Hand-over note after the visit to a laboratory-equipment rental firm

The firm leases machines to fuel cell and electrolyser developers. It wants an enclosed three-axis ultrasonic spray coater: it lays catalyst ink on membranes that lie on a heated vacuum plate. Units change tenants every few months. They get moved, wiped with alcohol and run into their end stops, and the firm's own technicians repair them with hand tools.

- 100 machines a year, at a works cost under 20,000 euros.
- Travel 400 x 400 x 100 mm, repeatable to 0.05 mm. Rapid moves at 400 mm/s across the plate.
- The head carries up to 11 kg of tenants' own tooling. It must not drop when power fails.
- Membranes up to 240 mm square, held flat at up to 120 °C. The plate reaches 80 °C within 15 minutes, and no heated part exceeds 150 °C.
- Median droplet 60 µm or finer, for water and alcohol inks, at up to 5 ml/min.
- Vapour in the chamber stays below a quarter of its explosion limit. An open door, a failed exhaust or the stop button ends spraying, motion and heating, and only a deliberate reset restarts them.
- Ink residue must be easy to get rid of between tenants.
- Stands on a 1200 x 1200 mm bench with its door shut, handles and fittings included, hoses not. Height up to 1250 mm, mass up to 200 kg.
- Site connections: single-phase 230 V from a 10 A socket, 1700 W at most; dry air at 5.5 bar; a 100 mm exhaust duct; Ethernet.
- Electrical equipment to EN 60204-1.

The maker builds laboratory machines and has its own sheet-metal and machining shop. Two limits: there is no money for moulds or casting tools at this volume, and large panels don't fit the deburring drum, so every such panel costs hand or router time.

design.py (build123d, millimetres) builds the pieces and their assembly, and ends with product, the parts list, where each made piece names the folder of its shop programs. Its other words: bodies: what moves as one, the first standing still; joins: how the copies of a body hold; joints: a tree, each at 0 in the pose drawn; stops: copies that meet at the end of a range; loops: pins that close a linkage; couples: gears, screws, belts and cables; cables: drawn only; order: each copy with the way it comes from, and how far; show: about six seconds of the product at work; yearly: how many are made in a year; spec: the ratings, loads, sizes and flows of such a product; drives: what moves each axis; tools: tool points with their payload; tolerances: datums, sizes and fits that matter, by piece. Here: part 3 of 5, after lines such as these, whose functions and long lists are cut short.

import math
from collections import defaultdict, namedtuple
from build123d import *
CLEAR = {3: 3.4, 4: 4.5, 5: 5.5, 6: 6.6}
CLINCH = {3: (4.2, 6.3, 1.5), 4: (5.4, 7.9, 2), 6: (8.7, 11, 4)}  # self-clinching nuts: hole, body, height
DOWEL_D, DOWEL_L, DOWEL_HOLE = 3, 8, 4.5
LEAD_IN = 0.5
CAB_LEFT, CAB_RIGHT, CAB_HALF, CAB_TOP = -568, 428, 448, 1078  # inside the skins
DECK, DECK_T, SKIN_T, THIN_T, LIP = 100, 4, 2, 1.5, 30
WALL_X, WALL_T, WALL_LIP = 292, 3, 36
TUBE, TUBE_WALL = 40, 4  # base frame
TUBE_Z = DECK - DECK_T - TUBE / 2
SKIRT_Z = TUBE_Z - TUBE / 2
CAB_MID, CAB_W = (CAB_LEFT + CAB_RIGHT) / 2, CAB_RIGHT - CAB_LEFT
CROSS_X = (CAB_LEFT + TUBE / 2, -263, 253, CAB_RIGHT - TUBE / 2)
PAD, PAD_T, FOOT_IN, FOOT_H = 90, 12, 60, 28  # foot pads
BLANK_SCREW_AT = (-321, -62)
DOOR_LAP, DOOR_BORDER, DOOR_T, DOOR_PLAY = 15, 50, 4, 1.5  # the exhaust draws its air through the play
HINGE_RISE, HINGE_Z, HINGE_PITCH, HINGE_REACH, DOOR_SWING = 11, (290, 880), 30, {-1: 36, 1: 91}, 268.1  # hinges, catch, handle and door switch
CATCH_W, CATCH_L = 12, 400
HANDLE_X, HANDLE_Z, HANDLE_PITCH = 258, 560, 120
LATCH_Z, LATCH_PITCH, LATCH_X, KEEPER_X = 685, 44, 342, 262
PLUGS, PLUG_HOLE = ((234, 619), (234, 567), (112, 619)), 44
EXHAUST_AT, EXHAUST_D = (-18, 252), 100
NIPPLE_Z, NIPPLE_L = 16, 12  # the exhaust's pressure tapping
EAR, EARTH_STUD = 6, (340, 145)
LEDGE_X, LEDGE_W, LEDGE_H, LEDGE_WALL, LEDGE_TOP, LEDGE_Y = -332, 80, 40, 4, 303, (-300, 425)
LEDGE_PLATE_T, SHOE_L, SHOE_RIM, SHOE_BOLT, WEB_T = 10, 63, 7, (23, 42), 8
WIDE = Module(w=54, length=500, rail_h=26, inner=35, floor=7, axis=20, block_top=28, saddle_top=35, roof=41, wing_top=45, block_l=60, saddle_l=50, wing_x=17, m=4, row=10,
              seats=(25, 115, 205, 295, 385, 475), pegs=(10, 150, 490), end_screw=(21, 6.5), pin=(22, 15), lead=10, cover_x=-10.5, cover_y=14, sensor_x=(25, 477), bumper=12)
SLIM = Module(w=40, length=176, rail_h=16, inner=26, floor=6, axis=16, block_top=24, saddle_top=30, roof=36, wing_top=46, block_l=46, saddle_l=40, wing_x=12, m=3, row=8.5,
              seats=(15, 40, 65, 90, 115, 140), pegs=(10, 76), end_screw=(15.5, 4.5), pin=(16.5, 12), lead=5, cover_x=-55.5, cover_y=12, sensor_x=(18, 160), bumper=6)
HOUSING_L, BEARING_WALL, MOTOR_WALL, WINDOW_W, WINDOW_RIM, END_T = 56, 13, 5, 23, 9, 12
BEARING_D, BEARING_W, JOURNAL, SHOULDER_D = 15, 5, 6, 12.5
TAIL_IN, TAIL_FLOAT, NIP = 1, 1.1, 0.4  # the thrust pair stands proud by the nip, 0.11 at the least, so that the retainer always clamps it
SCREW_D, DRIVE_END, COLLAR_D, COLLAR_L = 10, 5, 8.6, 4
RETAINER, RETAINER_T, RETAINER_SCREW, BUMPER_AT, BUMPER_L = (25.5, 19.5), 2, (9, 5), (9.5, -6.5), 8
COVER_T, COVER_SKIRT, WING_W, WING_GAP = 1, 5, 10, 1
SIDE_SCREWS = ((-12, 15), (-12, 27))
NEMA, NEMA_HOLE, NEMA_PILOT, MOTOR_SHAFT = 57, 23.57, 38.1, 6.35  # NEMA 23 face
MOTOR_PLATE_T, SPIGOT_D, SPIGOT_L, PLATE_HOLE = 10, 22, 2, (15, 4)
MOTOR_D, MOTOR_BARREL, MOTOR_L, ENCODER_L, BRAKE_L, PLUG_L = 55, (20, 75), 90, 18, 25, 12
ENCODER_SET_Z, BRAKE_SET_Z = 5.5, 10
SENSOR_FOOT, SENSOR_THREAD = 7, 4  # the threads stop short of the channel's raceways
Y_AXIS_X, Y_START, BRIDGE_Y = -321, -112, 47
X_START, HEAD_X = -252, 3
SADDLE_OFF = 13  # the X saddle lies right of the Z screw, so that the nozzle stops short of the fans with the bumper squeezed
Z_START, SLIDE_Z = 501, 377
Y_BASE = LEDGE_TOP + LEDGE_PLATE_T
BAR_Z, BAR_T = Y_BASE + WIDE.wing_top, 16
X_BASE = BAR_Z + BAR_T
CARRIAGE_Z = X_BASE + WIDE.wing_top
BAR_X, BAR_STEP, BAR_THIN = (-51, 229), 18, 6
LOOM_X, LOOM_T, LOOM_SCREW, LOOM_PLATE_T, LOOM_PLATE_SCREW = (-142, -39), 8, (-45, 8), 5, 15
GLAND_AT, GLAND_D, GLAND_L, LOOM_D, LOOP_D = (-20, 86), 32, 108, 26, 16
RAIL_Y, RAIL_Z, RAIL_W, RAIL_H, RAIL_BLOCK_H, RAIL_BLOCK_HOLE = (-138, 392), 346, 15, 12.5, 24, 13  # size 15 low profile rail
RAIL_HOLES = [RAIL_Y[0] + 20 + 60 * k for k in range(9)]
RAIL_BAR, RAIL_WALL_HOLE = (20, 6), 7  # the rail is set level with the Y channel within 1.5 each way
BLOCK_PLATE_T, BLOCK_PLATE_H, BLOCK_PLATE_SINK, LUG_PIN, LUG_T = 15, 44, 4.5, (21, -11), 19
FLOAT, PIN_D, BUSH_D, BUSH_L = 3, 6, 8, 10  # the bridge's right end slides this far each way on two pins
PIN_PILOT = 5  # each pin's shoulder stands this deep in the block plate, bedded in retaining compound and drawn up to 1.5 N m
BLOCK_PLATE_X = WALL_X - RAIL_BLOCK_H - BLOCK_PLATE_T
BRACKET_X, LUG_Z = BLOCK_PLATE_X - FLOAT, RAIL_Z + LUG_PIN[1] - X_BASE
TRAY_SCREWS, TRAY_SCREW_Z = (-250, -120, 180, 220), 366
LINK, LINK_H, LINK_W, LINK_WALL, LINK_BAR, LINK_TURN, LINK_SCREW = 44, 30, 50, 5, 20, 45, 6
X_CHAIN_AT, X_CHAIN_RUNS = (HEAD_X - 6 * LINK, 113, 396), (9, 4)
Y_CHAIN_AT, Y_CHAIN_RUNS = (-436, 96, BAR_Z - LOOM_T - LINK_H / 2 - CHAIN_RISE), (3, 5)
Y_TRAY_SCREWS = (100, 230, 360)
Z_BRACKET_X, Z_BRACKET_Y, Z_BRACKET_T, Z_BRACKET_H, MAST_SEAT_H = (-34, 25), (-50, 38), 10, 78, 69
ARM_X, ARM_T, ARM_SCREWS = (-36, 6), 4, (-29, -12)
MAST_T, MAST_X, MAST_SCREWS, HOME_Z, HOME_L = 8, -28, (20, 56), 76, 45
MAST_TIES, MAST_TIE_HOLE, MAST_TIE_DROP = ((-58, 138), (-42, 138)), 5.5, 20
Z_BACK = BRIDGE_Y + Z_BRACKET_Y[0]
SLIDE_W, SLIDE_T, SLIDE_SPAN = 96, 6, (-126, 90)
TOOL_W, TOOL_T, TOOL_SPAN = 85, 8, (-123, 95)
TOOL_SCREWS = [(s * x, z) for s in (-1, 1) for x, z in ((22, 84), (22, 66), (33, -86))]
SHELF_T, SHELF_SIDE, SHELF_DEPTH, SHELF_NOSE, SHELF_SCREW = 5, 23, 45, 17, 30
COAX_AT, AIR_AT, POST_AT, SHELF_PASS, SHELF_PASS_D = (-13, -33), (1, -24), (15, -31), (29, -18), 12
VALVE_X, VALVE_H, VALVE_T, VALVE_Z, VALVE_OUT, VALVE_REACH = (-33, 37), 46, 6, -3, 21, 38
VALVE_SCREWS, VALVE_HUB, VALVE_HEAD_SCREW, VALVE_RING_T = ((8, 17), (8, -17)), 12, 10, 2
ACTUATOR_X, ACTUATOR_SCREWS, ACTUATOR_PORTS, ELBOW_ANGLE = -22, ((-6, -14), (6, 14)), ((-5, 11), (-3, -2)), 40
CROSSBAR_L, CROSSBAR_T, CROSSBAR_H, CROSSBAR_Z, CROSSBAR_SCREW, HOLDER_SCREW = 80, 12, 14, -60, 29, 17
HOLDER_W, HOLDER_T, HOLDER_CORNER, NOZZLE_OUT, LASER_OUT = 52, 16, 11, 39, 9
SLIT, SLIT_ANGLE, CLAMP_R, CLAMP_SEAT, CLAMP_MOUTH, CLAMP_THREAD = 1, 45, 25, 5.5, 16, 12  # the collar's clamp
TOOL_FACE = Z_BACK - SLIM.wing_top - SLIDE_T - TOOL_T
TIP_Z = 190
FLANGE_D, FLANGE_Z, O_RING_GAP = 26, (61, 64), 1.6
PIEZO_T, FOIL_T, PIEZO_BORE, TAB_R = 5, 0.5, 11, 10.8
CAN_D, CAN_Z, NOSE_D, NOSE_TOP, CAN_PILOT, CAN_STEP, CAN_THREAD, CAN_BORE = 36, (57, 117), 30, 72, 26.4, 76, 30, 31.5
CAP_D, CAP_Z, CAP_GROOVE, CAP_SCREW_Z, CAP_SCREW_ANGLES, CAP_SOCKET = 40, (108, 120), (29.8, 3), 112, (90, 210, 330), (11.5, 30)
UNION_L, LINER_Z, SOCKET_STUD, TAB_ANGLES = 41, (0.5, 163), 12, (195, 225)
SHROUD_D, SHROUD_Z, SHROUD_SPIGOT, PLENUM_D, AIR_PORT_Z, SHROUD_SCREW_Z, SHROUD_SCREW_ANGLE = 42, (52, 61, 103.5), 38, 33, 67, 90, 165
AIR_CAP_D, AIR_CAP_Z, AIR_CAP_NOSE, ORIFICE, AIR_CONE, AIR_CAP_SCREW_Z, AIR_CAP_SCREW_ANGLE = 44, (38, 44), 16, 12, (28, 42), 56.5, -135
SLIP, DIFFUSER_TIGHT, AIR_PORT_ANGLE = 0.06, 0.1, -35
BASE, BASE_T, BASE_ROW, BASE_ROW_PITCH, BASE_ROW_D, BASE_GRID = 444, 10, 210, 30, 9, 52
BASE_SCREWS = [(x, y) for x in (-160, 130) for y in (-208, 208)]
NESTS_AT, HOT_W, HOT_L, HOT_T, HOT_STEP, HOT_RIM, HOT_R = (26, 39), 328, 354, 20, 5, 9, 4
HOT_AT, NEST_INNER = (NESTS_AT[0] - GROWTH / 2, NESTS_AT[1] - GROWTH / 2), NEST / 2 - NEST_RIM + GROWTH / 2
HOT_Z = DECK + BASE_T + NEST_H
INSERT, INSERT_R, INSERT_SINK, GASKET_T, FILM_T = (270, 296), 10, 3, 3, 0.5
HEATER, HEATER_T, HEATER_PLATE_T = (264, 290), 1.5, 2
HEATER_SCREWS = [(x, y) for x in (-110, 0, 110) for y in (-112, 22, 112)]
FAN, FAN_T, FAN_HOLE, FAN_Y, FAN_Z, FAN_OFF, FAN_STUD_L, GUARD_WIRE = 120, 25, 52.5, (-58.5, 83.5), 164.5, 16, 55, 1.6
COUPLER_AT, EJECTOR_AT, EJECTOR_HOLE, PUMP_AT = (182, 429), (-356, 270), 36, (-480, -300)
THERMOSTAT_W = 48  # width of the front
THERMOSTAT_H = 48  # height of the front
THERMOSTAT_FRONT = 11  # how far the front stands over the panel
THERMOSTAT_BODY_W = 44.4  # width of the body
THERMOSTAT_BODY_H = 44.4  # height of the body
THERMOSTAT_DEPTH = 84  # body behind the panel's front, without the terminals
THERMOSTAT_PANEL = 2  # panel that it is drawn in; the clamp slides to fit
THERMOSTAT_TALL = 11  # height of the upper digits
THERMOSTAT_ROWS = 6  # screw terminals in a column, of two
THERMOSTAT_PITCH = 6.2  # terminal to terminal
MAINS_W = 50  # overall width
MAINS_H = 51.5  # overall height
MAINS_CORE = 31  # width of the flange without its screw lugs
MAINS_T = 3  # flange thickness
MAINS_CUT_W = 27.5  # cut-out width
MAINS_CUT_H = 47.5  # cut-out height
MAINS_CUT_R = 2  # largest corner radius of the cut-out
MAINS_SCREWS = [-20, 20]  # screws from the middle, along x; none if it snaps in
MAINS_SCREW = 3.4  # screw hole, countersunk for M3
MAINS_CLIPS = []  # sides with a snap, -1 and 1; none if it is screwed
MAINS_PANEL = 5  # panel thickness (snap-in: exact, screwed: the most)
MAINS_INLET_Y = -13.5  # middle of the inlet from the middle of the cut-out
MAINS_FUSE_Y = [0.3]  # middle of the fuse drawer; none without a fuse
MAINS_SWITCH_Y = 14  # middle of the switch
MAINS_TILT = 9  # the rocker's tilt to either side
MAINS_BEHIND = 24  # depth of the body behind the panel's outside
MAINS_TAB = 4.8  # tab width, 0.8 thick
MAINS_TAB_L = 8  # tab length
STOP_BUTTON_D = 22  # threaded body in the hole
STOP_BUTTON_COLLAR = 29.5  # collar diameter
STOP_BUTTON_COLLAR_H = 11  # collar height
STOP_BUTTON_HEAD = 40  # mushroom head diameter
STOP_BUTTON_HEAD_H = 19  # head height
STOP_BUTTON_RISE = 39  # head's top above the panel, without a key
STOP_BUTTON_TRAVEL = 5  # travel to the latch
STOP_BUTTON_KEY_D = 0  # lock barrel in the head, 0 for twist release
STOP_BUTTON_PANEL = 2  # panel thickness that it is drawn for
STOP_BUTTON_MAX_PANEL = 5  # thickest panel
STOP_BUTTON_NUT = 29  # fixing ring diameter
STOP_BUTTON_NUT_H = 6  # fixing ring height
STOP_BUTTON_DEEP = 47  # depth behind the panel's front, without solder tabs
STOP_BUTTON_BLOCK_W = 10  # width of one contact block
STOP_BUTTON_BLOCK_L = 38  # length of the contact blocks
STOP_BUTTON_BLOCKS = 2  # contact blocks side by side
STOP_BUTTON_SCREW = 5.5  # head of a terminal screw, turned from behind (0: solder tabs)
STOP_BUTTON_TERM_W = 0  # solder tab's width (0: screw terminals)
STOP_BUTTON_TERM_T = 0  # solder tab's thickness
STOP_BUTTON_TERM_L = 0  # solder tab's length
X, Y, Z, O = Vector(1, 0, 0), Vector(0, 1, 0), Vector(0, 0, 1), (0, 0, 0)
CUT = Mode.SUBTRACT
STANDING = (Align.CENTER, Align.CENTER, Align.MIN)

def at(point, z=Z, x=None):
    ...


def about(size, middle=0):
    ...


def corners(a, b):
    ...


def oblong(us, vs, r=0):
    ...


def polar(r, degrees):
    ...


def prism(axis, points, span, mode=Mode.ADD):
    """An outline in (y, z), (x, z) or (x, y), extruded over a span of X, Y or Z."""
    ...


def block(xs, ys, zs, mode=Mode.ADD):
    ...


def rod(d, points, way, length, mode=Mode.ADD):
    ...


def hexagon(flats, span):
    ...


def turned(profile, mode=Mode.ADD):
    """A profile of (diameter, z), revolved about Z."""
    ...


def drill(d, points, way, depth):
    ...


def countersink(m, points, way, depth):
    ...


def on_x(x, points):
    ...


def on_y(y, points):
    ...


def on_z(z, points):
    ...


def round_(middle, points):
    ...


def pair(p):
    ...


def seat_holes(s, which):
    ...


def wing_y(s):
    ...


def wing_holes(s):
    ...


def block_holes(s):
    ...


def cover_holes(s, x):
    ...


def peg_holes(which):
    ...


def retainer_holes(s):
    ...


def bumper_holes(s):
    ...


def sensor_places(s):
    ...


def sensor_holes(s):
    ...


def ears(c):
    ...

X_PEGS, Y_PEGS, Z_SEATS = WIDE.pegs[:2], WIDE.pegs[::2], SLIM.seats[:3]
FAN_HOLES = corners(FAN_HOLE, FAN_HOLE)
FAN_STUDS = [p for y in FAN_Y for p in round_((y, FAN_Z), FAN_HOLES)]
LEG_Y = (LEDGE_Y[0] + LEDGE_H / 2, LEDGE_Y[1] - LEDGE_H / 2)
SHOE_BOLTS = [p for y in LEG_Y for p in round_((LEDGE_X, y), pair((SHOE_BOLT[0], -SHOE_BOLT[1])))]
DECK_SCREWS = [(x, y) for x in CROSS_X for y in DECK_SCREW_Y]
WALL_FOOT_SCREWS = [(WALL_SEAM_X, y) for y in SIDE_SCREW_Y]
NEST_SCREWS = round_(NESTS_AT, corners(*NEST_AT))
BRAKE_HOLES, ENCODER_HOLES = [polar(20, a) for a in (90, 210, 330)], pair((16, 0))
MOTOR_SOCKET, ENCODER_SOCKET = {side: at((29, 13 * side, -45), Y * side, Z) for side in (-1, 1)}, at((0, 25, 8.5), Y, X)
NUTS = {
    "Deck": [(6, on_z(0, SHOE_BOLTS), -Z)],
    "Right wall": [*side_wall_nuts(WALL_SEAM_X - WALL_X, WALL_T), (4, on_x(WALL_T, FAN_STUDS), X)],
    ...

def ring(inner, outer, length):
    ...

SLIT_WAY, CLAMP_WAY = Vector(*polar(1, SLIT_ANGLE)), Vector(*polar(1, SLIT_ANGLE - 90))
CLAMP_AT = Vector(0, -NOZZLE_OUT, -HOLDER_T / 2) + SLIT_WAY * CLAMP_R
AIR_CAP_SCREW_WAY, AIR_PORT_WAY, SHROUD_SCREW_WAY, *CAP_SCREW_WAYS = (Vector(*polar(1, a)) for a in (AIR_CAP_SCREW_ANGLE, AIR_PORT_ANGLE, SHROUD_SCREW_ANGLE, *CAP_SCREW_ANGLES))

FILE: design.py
def make_cord_grip():
    with BuildPart() as grip:
        turned([(0, -8), (12, -8), (12, 5.5), (16.7, 5.5), (16.7, 17), (12, 22), (0, 22)])
        hexagon(15, (0, 3.5))
        drill(7, [(0, 0, -8)], Z, 30)
    return grip.part


def make_probe_plug():
    with BuildPart() as plug:
        block(about(24), (-7, 20), (2, 12))
        turned([(0, 2), (15, 2), (15, 0), (11.9, 0), (11.9, -SKIN_T), (12.8, -SKIN_T), (11, -6), (9.5, -6), (9.5, 0), (0, 0)])
    return plug.part


def make_vacuum_ejector():
    with BuildPart() as ejector:
        block(about(20), about(84), (0, 4))
        prism("Y", oblong(about(20), (2, 78), 3), about(60))
        drill(CLEAR[4], [(0, y, 0) for y in about(2 * EJECTOR_HOLE)], Z, 4)
    return ejector.part


def make_syringe_pump():
    with BuildPart() as pump:
        prism("X", [(-110, 0), (110, 0), (110, 80, 5), (-70, 80, 5), (-110, 45, 5)], about(110))
        for y in (-50, 0, 70):
            block(about(60), about(14, y), (80, 112))
        rod(6, on_y(-50, pair((22, 92))), Y, 120)
        rod(22, [(0, 0, 104)], Y, 95)
        rod(7, [(0, -50, 104)], Y, 158)
    return pump.part


# ---------------------------------------------------------------- bought: fans and cabinet fittings
def make_fan_frame():
    with BuildPart() as frame:
        for z in (0, FAN_T - 4):
            prism("Z", oblong(about(FAN), about(FAN), 6.3), (z, z + 4))
        rod(FAN - 0.4, [O], Z, FAN_T)
        drill(115, [O], Z, FAN_T)
        rod(64, [O], Z, 3.6)
        with PolarLocations(44.7, 3, 90):
            Box(27.5, 4.8, 3.6, align=STANDING)
        drill(4.3, on_z(0, FAN_HOLES), Z, FAN_T)
    return frame.part


def make_fan_rotor():
    with BuildPart() as blade:
        for r, lean in ((28, 48), (52, 30)):
            with BuildSketch(Plane((r, 0, 14.2), (0, *polar(1, lean)), X)):
                Rectangle(18 / polar(1, lean)[1], 1.3)
        loft()
    with BuildPart() as rotor:
        turned([(0, 3.7), (64, 3.7), (64, FAN_T - 0.5, 2.5), (0, FAN_T - 0.5)])
        with PolarLocations(0, 7):
            add(blade.part)
    return rotor.part


def make_fan_guard():
    wire, reach = GUARD_WIRE, FAN_HOLE * math.sqrt(2)
    with BuildPart() as spoke:
        prism("Y", [(0, 2), (59, 2), (63, 0), (reach, 0), (reach, wire), (63.4, wire), (59.4, 2 + wire), (0, 2 + wire)], about(wire))
    with BuildPart() as guard:
        with PolarLocations(0, 4, 45):
            add(spoke.part)
        rod(22, [(0, 0, 3)], Z, 1.4)
        for r in range(21, 58, 6):
            turned([(2 * (r + u), 4 + v) for u, v in (polar(wire / 2, 30 + 60 * k) for k in range(6))])
        rod(9, on_z(0, FAN_HOLES), Z, wire)
        drill(CLEAR[4], on_z(0, FAN_HOLES), Z, wire)
    return guard.part


def make_cord_coupler():
    with BuildPart() as coupler:
        prism("X", oblong(about(33), (0, 36), 12), (-43, -0.5))
        prism("X", oblong(about(30), (1.5, 34.5), 11), about(2))
        prism("X", oblong(about(33), (0, 36), 12), (0.5, 43))
        for xs in ((-38, -6), (6, 26)):  # grip ribs
            for z in (15, 18, 21):
                block(xs, about(34.4), about(1.2, z))
        drill(5, [(33, -16.5, 18)], Y, 2)  # the cord clamp's screw
    return coupler.part


def make_exhaust_collar():
    with BuildPart() as collar:
        prism("Z", oblong(about(125), about(125), 8), (0, 4))
        rod(EXHAUST_D, [O], Z, 50)
        rod(5, [(0, 0, NIPPLE_Z)], X, EXHAUST_D / 2 + NIPPLE_L)
        drill(2, [(0, 0, NIPPLE_Z)], X, EXHAUST_D / 2 + NIPPLE_L)
        drill(EXHAUST_D - 2, [O], Z, 50)
        drill(4, on_z(0, FAN_HOLES), Z, 4)
    return collar.part


def make_hole_plug():
    with BuildPart() as plug:
        turned([(0, 2), (50, 2, 1.5), (50, 0), (PLUG_HOLE - 0.2, 0), (PLUG_HOLE - 0.2, -SKIN_T), (PLUG_HOLE + 1, -SKIN_T), (PLUG_HOLE - 1, -8), (PLUG_HOLE - 3, -8), (PLUG_HOLE - 3, 0), (0, 0)])
    return plug.part


def make_bushing(hole, t):
    bore = 0.95 * hole - 2
    with BuildPart() as bushing:
        turned([(bore, 1.5, 0.8), (hole + 3, 1.5, 0.8), (hole + 3, 0), (hole - 0.2, 0), (hole - 0.2, -t), (hole + 0.8, -t), (hole - 1, -t - 3), (bore, -t - 3)])
    return bushing.part


def make_earth_lug():
    with BuildPart() as lug:
        add(ring(4.3, 8, 1))
        block((3, 10), about(4), (0, 1))
        rod(5, [(9, 0, 2.6)], X, 8)
    return lug.part


def make_network_socket():
    with BuildPart() as socket:
        turned([(0, -12), (12, -12), (12, 0), (14, 0), (14, 14), (11, 14), (11, 5), (0, 5)])
        hexagon(17, (0, 4))
    return socket.part


def make_gas_port():
    with BuildPart() as port:
        turned([(0, -12), (12, -12), (12, 0), (30, 0), (30, 2), (22, 3), (22, 7), (0, 7)])
        hexagon(14, (7, 14))
    return port.part

def make_levelling_foot():
    with BuildPart() as foot:
        turned([(0, -FOOT_H), (50, -FOOT_H), (50, 4 - FOOT_H), (22, -11), (12, -11), (12, 50), (0, 50)])
        hexagon(17, (-7, 0))
    return foot.part


def make_hinge_leaf(side):
    """The pin runs along z, the leaf's outer face lies on y = 0; side -1 is the fixed leaf."""
    thick = HINGE_RISE if side < 0 else HINGE_RISE - DOOR_T - DOOR_PLAY
    with BuildPart() as leaf:
        block((side * 6, side * (HINGE_REACH[side] + 9)), (0, thick), about(50))
        for z0, z1 in ((-25, -10), (10, 25)) if side < 0 else ((-9.9, 9.9),):
            rod(10, [(0, 0, z0)], Z, z1 - z0)
            block((0, side * 7), (0, 5), (z0, z1))
        rod(5 if side < 0 else 5.1, [(0, 0, -25)], Z, 50, Mode.ADD if side < 0 else CUT)
        countersink(4, [(side * HINGE_REACH[side], 0, z) for z in about(HINGE_PITCH)], Y, thick)
    return leaf.part


def make_door_catch():
    with BuildPart() as strip:
        block(about(CATCH_W), (0, DOOR_PLAY), about(CATCH_L))
    return strip.part


def make_door_handle():
    half = HANDLE_PITCH / 2
    with BuildPart() as handle:
        prism("Y", [(-half - 6, 0), (-half - 6, 40, 14), (half + 6, 40, 14), (half + 6, 0), (half - 6, 0), (half - 6, 30, 6), (6 - half, 30, 6), (6 - half, 0)], about(14))
        drill(5, on_z(0, pair((half, 0))), Z, 10)
    return handle.part


def make_door_switch(xs, thick):
    with BuildPart() as case:
        prism("Y", oblong(xs, about(LATCH_PITCH + 14), 2), (-thick, 0))
        drill(CLEAR[4], [(0, 0, z) for z in about(LATCH_PITCH)], -Y, thick)
    return case.part


def make_air_regulator():
    with BuildPart() as regulator:
        block(about(36), about(36), (-SKIN_T - 40, -SKIN_T))
        turned([(0, -SKIN_T), (22, -SKIN_T), (22, 9), (20, 9), (20, 34, 2), (0, 34)])
    return regulator.part


def make_reset_button():
    with BuildPart() as button:
        turned([(0, -20), (22, -20), (22, 0), (28, 0), (28, 1.5), (26, 2.5), (16, 2.5), (14, 1.5), (0, 1.5)])
    return button.part


def make_air_gauge():
    with BuildPart() as gauge:
        turned([(0, -16), (12, -16), (12, 0), (42, 0), (42, 24), (38, 24), (38, 22), (0, 22)])
    return gauge.part


def fixing_ears(c):
    block(about(14), about(c.h + 4 * EAR), (0, 3))
    drill(CLEAR[4], [(0, z - c.z, 0) for _, z in ears(c)], Z, 3)


def make_case(c):
    """A cased unit with two fixing ears, cooling slots and a terminal row at each end."""
    with BuildPart() as case:
        block(about(c.w), about(c.h), (0, c.d))
        fixing_ears(c)
        for side in (-1, 1):
            block(about(c.w), (side * (c.h / 2 - 12), side * c.h / 2), (c.d - 8, c.d), CUT)
        with Locations((0, 0, c.d)):
            with GridLocations(12, 0, int(c.w / 12) - 1, 1):
                Box(4, c.h - 36, 4, mode=CUT)
    return case.part


def make_supply(c):
    with BuildPart() as case:
        block(about(c.w), about(c.h), (0, c.d))
        block((c.w / 2 - 17, c.w / 2), about(c.h - 4), (c.d / 2 + 4, c.d), CUT)
        with Locations((-10, 0, c.d)):
            with GridLocations(12, 0, 9, 1):
                Box(4, c.h - 30, 2, mode=CUT)
        fixing_ears(c)
    return case.part


# ---------------------------------------------------------------- bought: panel units
def make_thermostat_case():
    key = 0.15 * min(THERMOSTAT_W, THERMOSTAT_H)
    with BuildPart() as case:
        with Locations((0, 0, THERMOSTAT_FRONT / 2)):
            Box(THERMOSTAT_W, THERMOSTAT_H, THERMOSTAT_FRONT)
        chamfer(case.edges().group_by(Axis.Z)[-1], 1.5)
        with Locations((0, 0.13 * THERMOSTAT_H, THERMOSTAT_FRONT)):
            Box(0.86 * THERMOSTAT_W, 0.64 * THERMOSTAT_H, 1.2, mode=Mode.SUBTRACT)  # window
        with Locations((0, -0.35 * THERMOSTAT_H, THERMOSTAT_FRONT)):
            with GridLocations(0.21 * THERMOSTAT_W, 0, 4, 1):
                Box(1.1 * key, 0.7 * key, 1.2)  # keys: set, shift, down, up
        with Locations((0, 0, -THERMOSTAT_DEPTH / 2)):
            Box(THERMOSTAT_BODY_W, THERMOSTAT_BODY_H, THERMOSTAT_DEPTH)
        for side in (-1, 1):
            with Locations((side * (THERMOSTAT_BODY_W / 2 - 5), 0, -THERMOSTAT_DEPTH)):
                Box(10, THERMOSTAT_ROWS * THERMOSTAT_PITCH, 10, mode=Mode.SUBTRACT)
                with GridLocations(0, THERMOSTAT_PITCH, 1, THERMOSTAT_ROWS + 1):
                    Box(10, 0.9, 10)  # ribs between the terminals
        with Locations((0, 0, -THERMOSTAT_DEPTH - 5)):
            Box(THERMOSTAT_BODY_W, THERMOSTAT_BODY_H, 10, mode=Mode.SUBTRACT)
    return case.part


def make_thermostat_clamp():
    with BuildPart() as clamp:
        with Locations((0, 0, -THERMOSTAT_PANEL - 5)):
            Box(THERMOSTAT_BODY_W + 3.4, THERMOSTAT_BODY_H + 3.4, 10)
        with Locations((0, 0, -THERMOSTAT_PANEL - 19)):
            Box(0.5 * THERMOSTAT_BODY_W, THERMOSTAT_BODY_H + 2.8, 18)  # tongues that catch on the body
        with Locations((0, 0, -THERMOSTAT_PANEL - 15)):
            Box(THERMOSTAT_BODY_W + 0.2, THERMOSTAT_BODY_H + 0.2, 40, mode=Mode.SUBTRACT)
    return clamp.part


def make_thermostat_digits():
    with BuildPart() as digits:
        for tall, middle in ((THERMOSTAT_TALL, 0.13 * THERMOSTAT_H + 0.55 * THERMOSTAT_TALL), (0.75 * THERMOSTAT_TALL, 0.13 * THERMOSTAT_H - 0.6 * THERMOSTAT_TALL)):  # measured above, wanted below
            bar, wide, step = 0.13 * tall, 0.55 * tall, 0.75 * tall
            with BuildSketch(Plane.XY.offset(THERMOSTAT_FRONT - 0.6)):
                with Locations((0, middle)):
                    with GridLocations(step, (tall - bar) / 2, 4, 3):
                        Rectangle(wide - 2 * bar - 0.2, bar)
                    for side in (-1, 1):
                        with Locations((side * (wide - bar) / 2, 0)):
                            with GridLocations(step, tall / 2, 4, 2):
                                Rectangle(bar, tall / 2 - 0.3)
            extrude(amount=0.2)
    return digits.part


def make_thermostat_terminals():
    with BuildPart() as terminals:
        with Locations((0, 0, -THERMOSTAT_DEPTH + 4.5)):
            with GridLocations(THERMOSTAT_BODY_W - 9, THERMOSTAT_PITCH, 2, THERMOSTAT_ROWS):
                Box(7, THERMOSTAT_PITCH - 1.2, 1)
        with Locations((0, 0, -THERMOSTAT_DEPTH + 3)):
            with GridLocations(THERMOSTAT_BODY_W - 9, THERMOSTAT_PITCH, 2, THERMOSTAT_ROWS):
                Cylinder(2.5, 2)
        with Locations((0, 0, -THERMOSTAT_DEPTH + 2)):
            with GridLocations(THERMOSTAT_BODY_W - 9, THERMOSTAT_PITCH, 2, THERMOSTAT_ROWS):
                Box(5, 0.8, 1.6, mode=Mode.SUBTRACT)
    return terminals.part


def make_mains_inlet():
    floor = MAINS_T - 16.5  # the pins stand on it
    with BuildPart() as inlet:
        with BuildSketch():
            RectangleRounded(MAINS_CORE, MAINS_H, 2)
            for x in MAINS_SCREWS:
                with Locations((x, 0)):
                    Circle(MAINS_W / 2 - abs(x))
            make_hull()
        extrude(amount=MAINS_T)
        with BuildSketch():
            RectangleRounded(MAINS_CUT_W - 0.4, MAINS_CUT_H - 0.4, MAINS_CUT_R + 0.3)
        extrude(amount=-MAINS_BEHIND)
        with BuildSketch(Plane.XY.offset(MAINS_T)):
            with Locations((0, MAINS_INLET_Y)):
                Polygon((-12.3, -8.3), (12.3, -8.3), (12.3, 3.3), (7.3, 8.3), (-7.3, 8.3), (-12.3, 3.3), align=None)
        extrude(amount=-16.5, mode=Mode.SUBTRACT)
        with Locations((-7, MAINS_INLET_Y - 2, floor - 0.5), (7, MAINS_INLET_Y - 2, floor - 0.5), (0, MAINS_INLET_Y + 2, floor - 0.5)):
            Box(2, 4, 15.5, align=(Align.CENTER, Align.CENTER, Align.MIN))
        with Locations((-7, MAINS_INLET_Y - 2, -MAINS_BEHIND), (7, MAINS_INLET_Y - 2, -MAINS_BEHIND), (0, MAINS_INLET_Y + 2, -MAINS_BEHIND), *[(x, MAINS_SWITCH_Y + y, -MAINS_BEHIND) for x in (-4, 4) for y in (-3.5, 3.5)]):
            Box(0.8, MAINS_TAB, 2 * MAINS_TAB_L)
        with Locations((0, MAINS_SWITCH_Y, MAINS_T)):
            Box(19.2, 13, 18, mode=Mode.SUBTRACT)  # the rocker's well
        for x in MAINS_SCREWS:
            with Locations((x, 0, MAINS_T)):
                CounterSinkHole(MAINS_SCREW / 2, 3.2)
        for side in MAINS_CLIPS:  # snaps that spring out behind the panel
            with BuildSketch(Plane.XZ):
                Polygon((side * (MAINS_CUT_W / 2 - 0.5), -MAINS_PANEL - 0.1), (side * (MAINS_CUT_W / 2 + 1), -MAINS_PANEL - 0.1), (side * (MAINS_CUT_W / 2 - 0.5), -MAINS_PANEL - 7), align=None)
            extrude(amount=4, both=True)
        for y in MAINS_FUSE_Y:
            with BuildSketch(Plane.XY.offset(MAINS_T)):
                with Locations((0, y)):
                    Rectangle(24, 8)
                    Rectangle(23, 7, mode=Mode.SUBTRACT)
                with Locations((0, y - 3)):
                    Rectangle(7, 2)  # notch to pull the drawer out
            extrude(amount=-1.5, mode=Mode.SUBTRACT)
    return inlet.part


def make_mains_rocker():
    with BuildPart() as rocker:
        with BuildSketch(Plane.XZ):
            Polygon((-8.8, 3.2), (0, 1.8), (8.8, 3.2), (8.2, -3), (-8.2, -3), align=None)
        extrude(amount=6.3, both=True)
    return rocker.part.moved(Location((0, MAINS_SWITCH_Y, MAINS_T - 1), (0, -MAINS_TILT, 0)))


def make_stop_button_body():
    with BuildPart() as body:
        Cylinder(STOP_BUTTON_COLLAR / 2, STOP_BUTTON_COLLAR_H, align=(Align.CENTER, Align.CENTER, Align.MIN))
        fillet(body.edges().group_by(Axis.Z)[-1], 1.2)
        Cylinder(STOP_BUTTON_D / 2, STOP_BUTTON_MAX_PANEL + STOP_BUTTON_NUT_H + 2, rotation=(180, 0, 0), align=(Align.CENTER, Align.CENTER, Align.MIN))
        with Locations((0, 0, STOP_BUTTON_COLLAR_H)):
            Cylinder(0.41 * STOP_BUTTON_D + 0.15, 2 * STOP_BUTTON_TRAVEL + 2, mode=Mode.SUBTRACT)  # the head's stem slides here
    return body.part


def make_stop_button_head():
    with BuildPart() as head:
        with Locations((0, 0, STOP_BUTTON_RISE - STOP_BUTTON_HEAD_H / 2)):
            Cylinder(STOP_BUTTON_HEAD / 2, STOP_BUTTON_HEAD_H)
        fillet(head.edges().group_by(Axis.Z)[-1], 0.5 * STOP_BUTTON_HEAD_H)
        fillet(head.edges().group_by(Axis.Z)[0], 1.5)
        with Locations((0, 0, STOP_BUTTON_COLLAR_H - 0.8)):
            Cylinder(0.41 * STOP_BUTTON_D, STOP_BUTTON_RISE - STOP_BUTTON_COLLAR_H - 2, align=(Align.CENTER, Align.CENTER, Align.MIN))
        if STOP_BUTTON_KEY_D:
            with Locations((0, 0, STOP_BUTTON_RISE - 1)):
                Cylinder(STOP_BUTTON_KEY_D / 2, 5, align=(Align.CENTER, Align.CENTER, Align.MIN))
            with Locations((0, 0, STOP_BUTTON_RISE + 4)):
                Box(2, 0.55 * STOP_BUTTON_KEY_D, 6, mode=Mode.SUBTRACT)  # keyway
        else:
            with BuildSketch(Plane.XY.offset(STOP_BUTTON_RISE)):  # arrows that show the way to turn
                for a in (0, 120, 240):
                    SlotArc(CenterArc((0, 0), 0.19 * STOP_BUTTON_HEAD, a, 60), 0.035 * STOP_BUTTON_HEAD)
                    with Locations(Location((0.19 * STOP_BUTTON_HEAD * math.cos(math.radians(a)), 0.19 * STOP_BUTTON_HEAD * math.sin(math.radians(a)), 0), (0, 0, a + 30))):
                        RegularPolygon(0.07 * STOP_BUTTON_HEAD, 3)
            extrude(amount=-0.7, mode=Mode.SUBTRACT)
    return head.part


def make_stop_button_nut():
    with BuildPart() as nut:
        with Locations((0, 0, -STOP_BUTTON_PANEL - STOP_BUTTON_NUT_H / 2)):
            Cylinder(STOP_BUTTON_NUT / 2, STOP_BUTTON_NUT_H)
            with PolarLocations(STOP_BUTTON_NUT / 2, 12):
                Cylinder(0.05 * STOP_BUTTON_NUT, STOP_BUTTON_NUT_H, mode=Mode.SUBTRACT)
            Cylinder(STOP_BUTTON_D / 2, STOP_BUTTON_NUT_H, mode=Mode.SUBTRACT)
    return nut.part


def make_stop_button_contacts():
    top = -STOP_BUTTON_MAX_PANEL - STOP_BUTTON_NUT_H - 2
    with BuildPart() as contacts:
        with Locations((0, 0, top - 3)):
            Box(STOP_BUTTON_COLLAR, STOP_BUTTON_COLLAR, 6)  # coupling on the body's end
        fillet(contacts.edges().filter_by(Axis.Z), 2)
        with Locations((0, 0, (top - 6 - STOP_BUTTON_DEEP) / 2)):
            with GridLocations(STOP_BUTTON_BLOCK_W, 0, STOP_BUTTON_BLOCKS, 1):
                Box(STOP_BUTTON_BLOCK_W - 0.3, STOP_BUTTON_BLOCK_L, STOP_BUTTON_DEEP + top - 6)
        if STOP_BUTTON_SCREW:
            with GridLocations(STOP_BUTTON_BLOCK_W, STOP_BUTTON_BLOCK_L, STOP_BUTTON_BLOCKS, 2):
                with Locations((0, 0, 8 - STOP_BUTTON_DEEP)):
                    Box(4.5, 12, 4.5, mode=Mode.SUBTRACT)  # the wire goes in at the block's end
            with GridLocations(STOP_BUTTON_BLOCK_W, STOP_BUTTON_BLOCK_L - 10, STOP_BUTTON_BLOCKS, 2):
                with Locations((0, 0, -STOP_BUTTON_DEEP)):
                    Cylinder(STOP_BUTTON_SCREW / 2 + 0.5, 6, mode=Mode.SUBTRACT)
                with Locations((0, 0, 2.2 - STOP_BUTTON_DEEP)):
                    Cylinder(STOP_BUTTON_SCREW / 2, 2.4)  # terminal screw, sunk
                with Locations((0, 0, 1 - STOP_BUTTON_DEEP)):
                    Box(STOP_BUTTON_SCREW, 1, 1.6, mode=Mode.SUBTRACT)
        else:
            with Locations((0, 0, -STOP_BUTTON_DEEP - STOP_BUTTON_TERM_L / 2)):
                with GridLocations(STOP_BUTTON_BLOCK_W, STOP_BUTTON_BLOCK_L - 1.6 * STOP_BUTTON_TERM_W, STOP_BUTTON_BLOCKS, 2):
                    Box(STOP_BUTTON_TERM_W, STOP_BUTTON_TERM_T, STOP_BUTTON_TERM_L)
    return contacts.part


# ---------------------------------------------------------------- assembly, in its order
# Screws on the axes, the head and the fans are set with medium thread locker, air fittings with thread sealant.
PLACES, BODIES, JOINS, JOINTS, LOOPS, COUPLES, STOPS, DRIVES, ORDER = defaultdict(list), defaultdict(list), [], [], [], [], [], [], []
CHAINS, SOCKETS = {}, {}


class Fitter:
    """Puts copies on one body. Places and ways are in the fitter's frame; a way points to where the copy comes from."""

    def __init__(self, body, frame=Location(), steps=ORDER):
        self.body, self.frame, self.steps = body, frame, steps

    def point(self, p):
        return (self.frame * Pos(Vector(p))).position

    def way(self, v):
        return self.point(v) - self.point(O)

    def on(self, body=None, place=Location()):
        return Fitter(body or self.body, self.frame * place, self.steps)

    def copy(self, piece, place, body=None):
        PLACES[piece].append(self.frame * (place if isinstance(place, Location) else Pos(Vector(place))))
        BODIES[body or self.body].append(f"{piece}-{len(PLACES[piece])}")
        return BODIES[body or self.body][-1]

    def step(self, names, way, travel, **words):
        self.steps.append({"put": names, **({"from": self.way(way), "travel": travel} if way is not None else {}), **words})
        return names

    def unit(self, parts, way, travel=60):
        return self.step([self.copy(*part) for part in parts], way, travel)

    def put(self, piece, place, way=None, travel=60):
        return self.unit([(piece, place)], way, travel)[0]

    def screws(self, piece, points, way, travel=40):
        return self.unit([(piece, at(p, way)) for p in points], way, travel)

    def group(self, name, way, travel=80):
        """A sub-assembly that is built aside and then put in."""
        aside = Fitter(self.body, self.frame, [])
        self.steps.append({"group": name, "steps": aside.steps})
        self.step(["@" + name], way, travel)
        return aside

    def sheet(self, piece, point, way=None, travel=60):
        """A sheet, its nuts pressed in first."""
        aside = (self if way is None else self.group(piece.lower() + " with nuts", way, travel)).on(place=Pos(Vector(point)))
        name = aside.put(piece, O)
        for m, points, side in NUTS[piece]:
            join("press", name, *aside.screws(f"Clinch nut M{m}", points, side))
        return name

    def earth(self, point, way, toward, screw):
        """An earth lug under a screw of its own, on bare metal. Gives the end of its wire."""
        spot = self.on(place=at(point, way, toward))
        for piece, z in (("Earth lock washer", 0), ("Earth lug", 0.5), (f"Button screw M4x{screw}", 1.5)):
            spot.put(piece, (0, 0, z), Z, 20)
        return spot.point((17, 0, 3.1)), spot.way(-X)

    def joint(self, name, kind, moves, point, axis, **words):
        JOINTS.append({"name": name, "type": kind, "on": self.body, "moves": moves, "at": self.point(point), "axis": self.way(axis), **words})


def join(how, first, *others):
    JOINS.extend([first, other, how] for other in others)


def fit_module(base, name, s, slide, pose, sense, socket, plug_side, seats, pegs):
    """One ball screw axis, built on the bench and then located by its dowels. pose: where its block stands; sense: 1 if the axis counts away from the motor;
    socket, plug_side: where the motor is plugged in."""
    spin, brake = name + " screw", name == "Z"
    bumper = "Z bumper" if brake else "Bumper"
    along = lambda x: at((x + NIP, 0, s.axis), X, socket)
    f = base.group(name + " module", Z)
    _, nut, screw = f.unit([(name + " channel", O), (name + " nut block", (pose, 0, 0), slide), (name + " ball screw", along(0), spin)], None)
    f.unit([("Dowel", p) for p in on_z(-DOWEL_L / 2, peg_holes(pegs))], -Z, 15)
    for x, way in ((0, -X), (s.length, X)):
        f.unit([("Dowel", at(p, X)) for p in on_x(x - DOWEL_L / 2, pair(s.pin))], way, 15)
    f.on(spin).put("Bearing collar", along(0), -X)
    g = f.group(name + " fixed end", -X)
    g.put("Z bearing housing" if brake else "Bearing housing", O)
    for x in (-2 * BEARING_W, -BEARING_W):
        g.unit([("Thrust bearing outer ring", along(x)), ("Thrust bearing inner ring", along(x), spin)], X)
    g.put("Bearing retainer", (NIP, 0, s.axis), X)
    g.screws("Cap screw M3x8", on_x(NIP + RETAINER_T, retainer_holes(s)), X)
    near, _ = g.screws(bumper, on_x(NIP + RETAINER_T, bumper_holes(s)), X)
    f.screws(f"Cap screw M{s.m}x20", on_x(-END_T, pair(s.end_screw)), -X, 70)
    f.on(spin).put("Bearing collar", along(-2 * BEARING_W - COLLAR_L), -X)
    f.on(spin).put("Locknut", along(-2 * BEARING_W - COLLAR_L - 6), -X)
    coupling = f.on(spin).put("Coupling", at((-25, 0, s.axis), -X, -Y), -X)
    face = -HOUSING_L - MOTOR_PLATE_T
    f.put("Motor plate", at((face, 0, s.axis), X, Y), -X)
    f.screws("Cap screw M3x10", on_x(face + 5.5, round_((0, s.axis), corners(*PLATE_HOLE))), -X)
    m = f.on(place=along(face - NIP))
    g = m.group(name + " motor", -Z)
    _, stator, _, rotor = g.unit([("Motor flange", O), ("Motor stator", O), ("Motor end bell", O), ("Z motor rotor" if brake else "Motor rotor", O, spin)], None)
    g = g.on(place=at((0, 0, -MOTOR_L), -Z, -X))
    if brake:
        g.unit([("Brake", O), ("Brake disc", O, spin)], Z)
        g.on(spin).screws("Set screw M3x3", [(0, -6, BRAKE_SET_Z)], -Y)
        g.screws("Cap screw M3x25", on_z(BRAKE_L - 5, BRAKE_HOLES), Z)
        g = g.on(place=Pos(0, 0, BRAKE_L))
    g = g.on(place=Rot(0, 0, 90 - 90 * plug_side))
    encoder, _ = g.unit([("Encoder", O), ("Encoder disc", O, spin)], Z)
    g.on(spin).screws("Set screw M3x3", [(0, -6, ENCODER_SET_Z)], -Y)
    SOCKETS[name] = [(stator, m.on(place=MOTOR_SOCKET[plug_side])), (encoder, Fitter(f.body, g.frame * ENCODER_SOCKET))]
    g.screws("Cap screw M3x20", on_z(ENCODER_L - 3, ENCODER_HOLES), Z)
    m.screws("Cap screw M4x12", on_z(-5, corners(NEMA_HOLE, NEMA_HOLE)), -Z)
    join("clamp", coupling, screw, rotor)
    for case, mouth in SOCKETS[name]:
        join("snap", mouth.put("Lead plug", O, Z, 20), case)
    f.unit([("Tail bearing outer ring", along(s.length + TAIL_IN)), ("Tail bearing inner ring", along(s.length + TAIL_IN), spin)], X, 20)
    join("snap", f.on(spin).put("Circlip", along(s.length + TAIL_IN + BEARING_W + 0.05), X, 20), screw)
    f.put("Z end block" if brake else "End block", (s.length, 0, 0), X, 30)
    f.screws(f"Cap screw M{s.m}x16", on_x(s.length + END_T - s.m - 0.5, pair(s.end_screw)), X)
    aside = (s.inner + SCREW_D) / 4 - BUMPER_AT[0]  # the far bumpers are let down between screw and channel
    for side, point in zip((-1, 1), on_x(s.length, bumper_holes(s))):
        far, = f.step([f.copy(bumper, at(point, -X))], None, 0, path=[f.way(v) for v in (X * -12, Y * side * aside, Z * 50)])
    f = base
    f.screws(f"Cap screw M{s.m}x10", on_z(s.floor - s.m - 0.2, seat_holes(s, seats)), Z)
    car = f.on(slide, Pos(pose, 0, 0))
    car.put("Z saddle" if brake else "Saddle", O, Z)
    car.screws(f"Cap screw M{s.m}x10", on_z(s.saddle_top - s.m - 0.2, block_holes(s)), Z)
    car.screws("Dowel", [(0, y, s.wing_top - DOWEL_HOLE) for y in about(2 * wing_y(s))], Z)
    f.unit([("Limit sensor", at(p, Y, -X)) for p in on_y(s.w / 2, sensor_places(s))], Y)  # they see the saddle's edge
    f.screws("Cap screw M3x10", on_y(s.w / 2 + SENSOR_FOOT, sensor_holes(s)), Y)
    f.put("Z module cover" if brake else "Module cover", (0, 0, s.roof), Z)
    f.screws("Button screw M3x6", on_z(s.roof + COVER_T, cover_holes(s, -END_T / 2) + cover_holes(s, s.length + END_T / 2)), Z)
    if not brake:
        f.screws("Button screw M3x6", on_y(-s.w / 2, SIDE_SCREWS), -Y)
    ends = [sense * (x - pose) for x in (NIP + RETAINER_T + BUMPER_L + s.block_l / 2, s.length - BUMPER_L - s.block_l / 2)]
    f.joint(name, "slide", slide, (pose, 0, s.axis), X * sense, range=sorted(ends))
    f.joint(spin, "hinge", spin, (0, 0, s.axis), X * sense)
    STOPS.extend({"joint": name, "at": end, "between": [nut, stop]} for end, stop in zip(ends, (near, far)))
    COUPLES.append({"follows": spin, "drive": name, "ratio": -360 / s.lead, "between": [screw, nut], "unit": True})
    thrust = 2000 * math.pi * 0.9 / s.lead  # N for each N m
    DRIVES.append({"joint": name, "by": [stator, rotor], "rated": int(0.4 * thrust), "peak": int(1.0 * thrust), "speed": 100 if brake else 50 * s.lead, "brake": brake})  # Z's bumpers stop no more than 100 mm/s


def fit_chain(f, axis, runs, resting, carrier, bar_down):
    """A cable chain from the fitter's body to the carrier. The first links never leave the tray; the others roll over. Gives the way through it."""
    angles = [0] * runs[0] + [LINK_TURN * k for k in (1, 2, 3)] + [180] * runs[1]
    bodies = [f.body] * resting + [f"{axis} link {k}" for k in range(resting, len(angles) - 1)] + [carrier]
    pin, way, ends = Vector(), [], []
    for k, (angle, body) in enumerate(zip(angles, bodies)):
        link = f.on(body, Location(pin, (0, -angle, 0)))
        if k in (0, len(angles) - 1):
            ends.append((link, link.on(place=Rot(180 if k and bar_down else 0, 0, 0))))
            name = ends[-1][1].copy("Chain end", O)
        else:
            name = link.copy("Chain link", O)
        f.step([name], None, 0, in_place="opened")  # the cheeks spring over the pins
        if body == carrier:
            LOOPS.append({"between": [bodies[k - 1], body], "at": f.point(pin), "axis": f.way(Y)})
        elif k >= resting:
            bent = angle - angles[k - 1]
            f.on(bodies[k - 1]).joint(body, "hinge", body, pin, -Y, range=[-2 * (k > resting) - bent, 52 - bent], limp=True)
        way.append((body, link.point((LINK / 2, 0, 0)), link.way(X), link.way(Y)))
        u, v = polar(LINK, angle)
        pin += Vector(u, 0, v)
    for k, ((link, end), length) in enumerate(zip(ends, (8, 8 if bar_down else 10)), len(PLACES["Chain end"]) - 1):
        end.screws(f"Countersunk screw M4x{length}", [(LINK / 2, y, 3 - LINK_H / 2) for y in about(2 * LINK_SCREW)], Z, 30)
        join("snap", *end.step([link.copy("Strain relief", O)], Z, 35), f"Chain end-{k}")
    CHAINS[axis] = {bodies[k]: k - runs[0] for k in range(resting, len(angles) - 1)}
    return way


# Base, ledge and the Y axis
frame = Fitter("frame")
sides = [frame.put("Base tube", (CAB_MID, TUBE / 2 - CAB_HALF, TUBE_Z))]
crosses = frame.unit([("Cross tube", Location((x, 0, TUBE_Z), (0, 0, 180 * (x > 0)))) for x in CROSS_X], Z)
sides.append(frame.put("Base tube", Location((CAB_MID, CAB_HALF - TUBE / 2, TUBE_Z), (0, 0, 180)), Z))
for tube in sides:
    join("weld", tube, *crosses)  # MAG fillets, ground flush under the deck
for k, corner in enumerate(round_((CAB_MID, 0), corners(CAB_W / 2 - FOOT_IN, CAB_HALF - FOOT_IN))):
    join("weld", frame.put("Foot pad", Location((*corner, SKIRT_Z - PAD_T), (0, 0, 90 * k)), -Z, 20), sides[k // 2], crosses[(0, 3, 3, 0)[k]])
for k, place in enumerate(PLACES["Foot pad"]):
    foot = frame.on(place=Pos(place.position.X, place.position.Y, 0)).group(f"foot {k + 1}", -Z)
    foot.put("Levelling foot", (0, 0, FOOT_H))
    foot.put("Nut M12", (0, 0, SKIRT_Z - PAD_T - 10.8), Z)
deck = frame.sheet("Deck", (0, 0, DECK - DECK_T), Z)
frame.screws("Button screw M4x8", on_z(DECK, DECK_SCREWS), Z)
frame.screws("Button screw M5x8", on_z(DECK, [BLANK_SCREW_AT]), Z)
Y_FRAME = at((Y_AXIS_X, Y_START, Y_BASE), Z, Y)
ledge = frame.group("ledge", Z)
beam = ledge.put("Ledge beam", (LEDGE_X, 0, LEDGE_TOP - LEDGE_H / 2))
for y, turn in zip(LEG_Y, (180, 0)):
    leg = ledge.put("Ledge leg", Location((LEDGE_X, y, DECK + LEDGE_PLATE_T), (0, 0, turn)), -Z)
    shoe = ledge.put("Ledge shoe", (LEDGE_X, y, DECK), -Z)
    join("weld", leg, beam, shoe)
join("weld", ledge.put("Ledge web", (LEDGE_X + LEDGE_W / 2 - WEB_T - 1, LEDGE_Y[1] - LEDGE_H, DECK + LEDGE_PLATE_T), X), leg, shoe)
join("weld", ledge.put("Ledge seat", Y_FRAME, Z), beam)
frame.screws("Button screw M6x20", on_z(DECK + LEDGE_PLATE_T, SHOE_BOLTS), Z)
fit_module(frame.on(place=Y_FRAME), "Y", WIDE, "bridge", BRIDGE_Y - Y_START, 1, Y, 1, WIDE.seats, Y_PEGS)

# Right wall with the support rail
frame.sheet("Right wall", (WALL_X, 0, 0), Z)
frame.screws("Button screw M4x8", on_z(DECK + WALL_T, WALL_FOOT_SCREWS), Z)
guide, bridge = frame.on(place=at((WALL_X, 0, RAIL_Z), -X, Y)), Fitter("bridge")
guide.put("Rail bar", (0, 0, -WALL_T - RAIL_BAR[1] / 2), -Z)
guide.put("Support rail", O, Z)
guide.screws("Cap screw M4x16", [(x, 0, RAIL_H - 5.3) for x in RAIL_HOLES], Z)
guide.on("bridge").put("Support block", (BRIDGE_Y, 0, 0), -X, 240)
bridge.put("Block plate", (BLOCK_PLATE_X, BRIDGE_Y, RAIL_Z), -X)
bridge.screws("Cap screw M4x16", on_x(BLOCK_PLATE_X + BLOCK_PLATE_SINK, round_((BRIDGE_Y, RAIL_Z), corners(RAIL_BLOCK_HOLE, RAIL_BLOCK_HOLE))), -X)

# Bridge and the X axis
left = bridge.on(place=Pos(Y_AXIS_X, BRIDGE_Y, BAR_Z))
left.put("Bridge bar", O, Z)
left.screws("Countersunk screw M5x16", [(-wing_y(WIDE), y, BAR_THIN) for y in about(2 * WIDE.wing_x)], Z)
left.screws("Countersunk screw M5x25", [(wing_y(WIDE), y, BAR_T) for y in about(2 * WIDE.wing_x)], Z)
left.put("Loom block", O, -X)
left.screws("Countersunk screw M4x12", [(LOOM_SCREW[0], y, BAR_THIN) for y in about(2 * LOOM_SCREW[1])], Z)
lug, LUG_PINS = bridge.group("bridge bracket with bushes", -X), round_((BRIDGE_Y, RAIL_Z), pair(LUG_PIN))
join("press", lug.put("Bridge bracket", (BRACKET_X, BRIDGE_Y, X_BASE)), *lug.screws("Float bush", on_x(BRACKET_X - BUSH_L, LUG_PINS), X))
bridge.screws("Shoulder screw", on_x(BLOCK_PLATE_X + PIN_PILOT, LUG_PINS), -X)
fit_module(bridge.on(place=Pos(X_START, BRIDGE_Y, X_BASE)), "X", WIDE, "carriage", HEAD_X + SADDLE_OFF - X_START, 1, Z, -1, WIDE.seats[:2] + WIDE.seats[-2:], X_PEGS)
loom = left.group("loom plate", -X, 110)
loom.put("Loom plate", (LOOM_X[0], 0, 0))
loom.put("Loom gland", at((LOOM_X[0], *GLAND_AT), X), X)
loom.put("Gland nut", at((LOOM_X[0] - LOOM_PLATE_T, *GLAND_AT), -X), -X)
left.screws("Cap screw M4x12", on_x(LOOM_X[0] - LOOM_PLATE_T, pair((LOOM_PLATE_SCREW, -1))), -X)

# Carriage and the Z axis
carriage = Fitter("carriage", Pos(HEAD_X, BRIDGE_Y, CARRIAGE_Z))
carriage.put("Z bracket", O, Z)
carriage.screws("Cap screw M5x20", on_z(Z_BRACKET_T, round_((SADDLE_OFF, 0), wing_holes(WIDE))), Z)
carriage.put("Cable mast", (0, Z_BRACKET_Y[0], 0), -Y)
carriage.screws("Button screw M4x16", [(MAST_X, Z_BRACKET_Y[0] - MAST_T, z) for z in MAST_SCREWS], -Y)
carriage.unit([(piece, at((MAST_X, Z_BRACKET_Y[0] - MAST_T, HOME_Z), -Y, X)) for piece in ("Home sensor", "Home sensor cap")], -Y)
fit_module(Fitter("carriage", at((HEAD_X, Z_BACK, Z_START), -Y, -Z)), "Z", SLIM, "head", Z_START - SLIDE_Z, -1, -Z, 1, Z_SEATS, SLIM.pegs)
MAST_TIE = (MAST_TIES[0][0], Z_BRACKET_Y[0] - MAST_T, MAST_TIES[0][1] - MAST_TIE_DROP)
join("snap", carriage.put("Mast tie", at(MAST_TIE, -Y, Z), -Y), "Cable mast-1")
carriage.put("Chain arm", (0, Z_BRACKET_Y[1], 0), Y)
carriage.screws("Button screw M4x12", [(x, Z_BRACKET_Y[1] + ARM_T, Z_BRACKET_T / 2) for x in ARM_SCREWS], Y)

# Head
head = Fitter("head", Pos(HEAD_X, TOOL_FACE, SLIDE_Z))
head.put("Slide plate", (0, TOOL_T + SLIDE_T, 0), -Y)
head.screws("Countersunk screw M5x16", [(y, TOOL_T, x) for x, y in wing_holes(SLIM)], -Y)
tool = head.group("tool plate", -Y)
tool.put("Tool plate", O)
shelf = tool.on(place=Pos(0, TOOL_T, TOOL_SPAN[1]))
shelf.put("Head shelf", O, Z)
shelf.screws("Countersunk screw M3x12", on_z(SHELF_T, pair((SHELF_SCREW, -TOOL_T / 2))), Z)
bulkhead = shelf.unit([("Air bulkhead", (*AIR_AT, SHELF_T)), ("Bulkhead collar", (*AIR_AT, SHELF_T + 11)), ("Bulkhead inner collar", (*AIR_AT, SHELF_T - 15))], Z)[0]

shelf.put("Bulkhead nut", (*AIR_AT, -4), -Z)
shelf.unit([(piece, (*COAX_AT, SHELF_T)) for piece in ("Coax bulkhead", "Coax boot")], Z)
shelf.put("Coax nut", (*COAX_AT, -3), -Z)
join("snap", shelf.put("Shelf bushing", (*SHELF_PASS, SHELF_T), Z), "Head shelf-1")
shelf.put("Tie post", (*POST_AT, SHELF_T), Z)
tee = shelf.on(place=Pos(*AIR_AT, SHELF_T + 14))
join("press", tee.unit([("Air tee", O), ("Tee collar", (0, 0, 42)), ("Tee branch collar", at((20, 0, 23), X))], Z)[0], bulkhead)  # the union's collet grips the stem
valve = tool.on(place=Pos(0, 0, VALVE_Z)).group("ink valve", -Y)
valve.put("Valve bracket", O)
port = valve.on(place=at((VALVE_X[1], -VALVE_OUT, 0), X, Z))
stem = port.unit([("Valve head", O), ("Valve hub", at(O, -Z)), ("Valve stem", O, "valve rotor")], Z)[2]
port.put("Valve ring", (0, 0, -VALVE_T - VALVE_RING_T), -Z)
port.screws("Cap screw M3x12", on_z(-VALVE_T - VALVE_RING_T, pair((VALVE_HEAD_SCREW, 0))), -Z)
for way in (X, Y):
    port.put("Ink nut", at(way * 7 + Z * 10, way), way)
sleeve = port.on("valve rotor").put("Valve coupling", (0, 0, -42), -Z)
actuator = valve.on(place=Pos(ACTUATOR_X, -VALVE_T, 0)).unit([("Valve actuator", O), ("Actuator vane", O, "valve rotor")], -X)
join("clamp", sleeve, stem, actuator[1])
port.joint("ink valve", "hinge", "valve rotor", O, Z, range=[0, 90])
DRIVES.append({"joint": "ink valve", "by": actuator, "rated": 0.08, "peak": 0.1, "speed": 900})
valve.screws("Cap screw M3x35", on_y(-VALVE_T - 30, round_((ACTUATOR_X, 0), ACTUATOR_SCREWS)), -Y)
ELBOW_WAY = Vector(polar(1, ELBOW_ANGLE)[0], 0, polar(1, ELBOW_ANGLE)[1])
for point in on_y(-VALVE_T - 30, round_((ACTUATOR_X, 0), ACTUATOR_PORTS)):
    valve.put("Pilot elbow", at(point, -Y, ELBOW_WAY), -Y)
tool.screws("Button screw M4x12", on_y(-VALVE_T, round_((0, VALVE_Z), VALVE_SCREWS)), -Y)
head.screws("Cap screw M4x10", on_y(4, TOOL_SCREWS), -Y)
holder = head.group("nozzle holder", -Y)
holder.put("Crossbar", (0, 0, CROSSBAR_Z))
collar = holder.on(place=Pos(0, 0, CROSSBAR_Z - CROSSBAR_H / 2))
collar.put("Nozzle collar", O, -Z)
collar.screws("Cap screw M4x25", on_z(CROSSBAR_H, pair((HOLDER_SCREW, -CROSSBAR_T / 2))), Z)
collar.put("Line laser", at((0, -LASER_OUT, -HOLDER_T), -Z), -Z)
spray = holder.on(place=Pos(0, -NOZZLE_OUT, TIP_Z - SLIDE_Z))
nozzle = spray.group("nozzle", Z, 140)
can = nozzle.put("Nozzle housing", O)
nozzle.put("Front O-ring", (0, 0, FLANGE_Z[0] - O_RING_GAP / 2), Z)
stack = nozzle.group("transducer", Z, 130)
stack.put("Front horn", O)
stack.put("Stud sleeve", (0, 0, FLANGE_Z[1] + LEAD_IN), Z)  # centres the rings and keeps the live foil off the stud
for k, angle in enumerate(TAB_ANGLES):
    stack.put("Piezo ring", (0, 0, FLANGE_Z[1] + k * (PIEZO_T + FOIL_T)), Z)
    stack.put("Electrode foil", Location((0, 0, FLANGE_Z[1] + PIEZO_T + k * (PIEZO_T + FOIL_T)), (0, 0, angle)), Z)
stack.put("Rear horn", O, Z)
nozzle.put("Rear O-ring", (0, 0, FLANGE_Z[1] + O_RING_GAP / 2), Z)
nozzle.put("Clamp sleeve", O, Z)  # down to its shoulder, which squeezes both O-rings by a fifth
lid = nozzle.group("nozzle cap", Z)  # the leads are soldered to the socket first; the cap then goes in without turning
lid.put("Nozzle cap", O)
union = lid.put("Ink union", Location((0, 0, CAP_Z[1]), (0, 0, CAP_SOCKET[1])), Z)
JACK = Location((*polar(*CAP_SOCKET), CAP_Z[1]), (0, 0, CAP_SOCKET[1]))
lid.put("Nozzle socket", JACK, Z)
for way in CAP_SCREW_WAYS:
    nozzle.screws("Set screw M3x3", [way * (CAP_GROOVE[0] / 2 + 3) + Z * CAP_SCREW_Z], way)
join("crimp", union, nozzle.put("Horn liner", (0, 0, LINER_Z[0]), Z, 170))  # the ferrule grips it; it hangs clear inside the horn, and no ink joint vibrates
collar.screws("Cap screw M4x16", [CLAMP_AT + CLAMP_WAY * CLAMP_SEAT], CLAMP_WAY)
join("clamp", "Nozzle collar-1", can)
shroud = spray.group("shroud", -Z, 110)
join("press", shroud.put("Air shroud", O), shroud.put("Air diffuser", (0, 0, SHROUD_Z[0]), -Z))
shroud.put("Air cap", O, -Z)
shroud.screws("Thumb screw", [AIR_CAP_SCREW_WAY * ((SHROUD_SPIGOT - SLIP) / 2 + 4) + Z * AIR_CAP_SCREW_Z], AIR_CAP_SCREW_WAY)
air_port = shroud.on(place=at(AIR_PORT_WAY * SHROUD_D / 2 + Z * AIR_PORT_Z, AIR_PORT_WAY, Z))
air_port.unit([("Air fitting", O), ("Fitting collar", (0, 0, 11))], Z)
spray.screws("Set screw M3x3", [SHROUD_SCREW_WAY * ((CAN_D - SLIP) / 2 + 3) + Z * SHROUD_SCREW_Z], SHROUD_SCREW_WAY)
head.screws("Cap screw M4x16", on_y(3 - CROSSBAR_T, pair((CROSSBAR_SCREW, CROSSBAR_Z))), -Y)

# Trays and chains
bridge.sheet("X chain tray", (0, BRIDGE_Y + WIDE.w / 2, X_CHAIN_AT[2] - LINK_H / 2), Y)
bridge.screws("Button screw M4x8", [(x, BRIDGE_Y + WIDE.w / 2 + SKIN_T, TRAY_SCREW_Z) for x in TRAY_SCREWS], Y)
X_CHAIN_WAY = fit_chain(bridge.on(place=Pos(X_CHAIN_AT)), "X", X_CHAIN_RUNS, 6, "carriage", True)
frame.sheet("Y chain tray", (LEDGE_X - LEDGE_W / 2, 0, Y_CHAIN_AT[2] - LINK_H / 2), -X)
frame.screws("Button screw M4x8", [(LEDGE_X - LEDGE_W / 2 - SKIN_T, y, LEDGE_TOP - LEDGE_H / 2) for y in Y_TRAY_SCREWS], -X)
Y_CHAIN_WAY = fit_chain(frame.on(place=at(Y_CHAIN_AT, Z, Y)), "Y", Y_CHAIN_RUNS, 1, "bridge", False)

# Fans
frame.screws("Fan stud", on_x(WALL_X + WALL_T + CLINCH[4][2] - FAN_STUD_L, FAN_STUDS), -X)
frame.screws("Nut M4", on_x(WALL_X - FAN_OFF + GUARD_WIRE + 3.2, FAN_STUDS), -X, 60)
for name, y in zip(("front fan", "rear fan"), FAN_Y):
    fan = frame.on(place=at((WALL_X - FAN_OFF, y, FAN_Z), -X, Y))
    fan.put("Fan guard", at(O, -Z, X), Z)
    DRIVES.append({"joint": name, "by": fan.unit([("Fan frame", O), ("Fan rotor", O, name)], Z), "rated": 0.01, "peak": 0.015, "speed": 15000})
    fan.put("Fan guard", (0, 0, FAN_T), Z)
    fan.screws("Fan standoff", on_z(FAN_T + GUARD_WIRE, FAN_HOLES), Z)
    fan.joint(name, "hinge", name, O, Z)

# Base plate, heated plate and the work
frame.put("Base plate", (0, 0, DECK), Z)
frame.screws("Countersunk screw M4x16", on_z(DECK + BASE_T, BASE_SCREWS), Z)
nests = frame.unit([("Plunger foot" if k == 2 else "Insulating foot", Location((*p, DECK + BASE_T), (0, 0, 90 * k))) for k, p in enumerate(NEST_SCREWS)], Z)
frame.screws("Cap screw M4x16", on_z(HOT_Z - 10, NEST_SCREWS), Z)
table = frame.on(place=Pos(*HOT_AT, HOT_Z))
hot = table.group("heated plate", Z, 25)
plate = hot.put("Vacuum plate", O)
join("rests", plate, *nests)
insert = hot.put("Porous insert", (0, 0, HOT_T - INSERT_SINK), Z)
join("glue", insert, plate)  # high-temperature silicone, round its edge only
gasket = hot.put("Plate gasket", (0, 0, HOT_T), Z)
join("rests", gasket, plate)
hot.put("Heater mat", (0, 0, -HEATER_T), -Z)
hot.screws("Heater spacer", on_z(0, HEATER_SCREWS), -Z)  # the mat is 1.7 thick when free
hot.sheet("Heater plate", (0, 0, -HEATER_T - HEATER_PLATE_T), -Z)
hot.screws("Cap screw M4x10", on_z(-HEATER_T - HEATER_PLATE_T, HEATER_SCREWS), -Z)
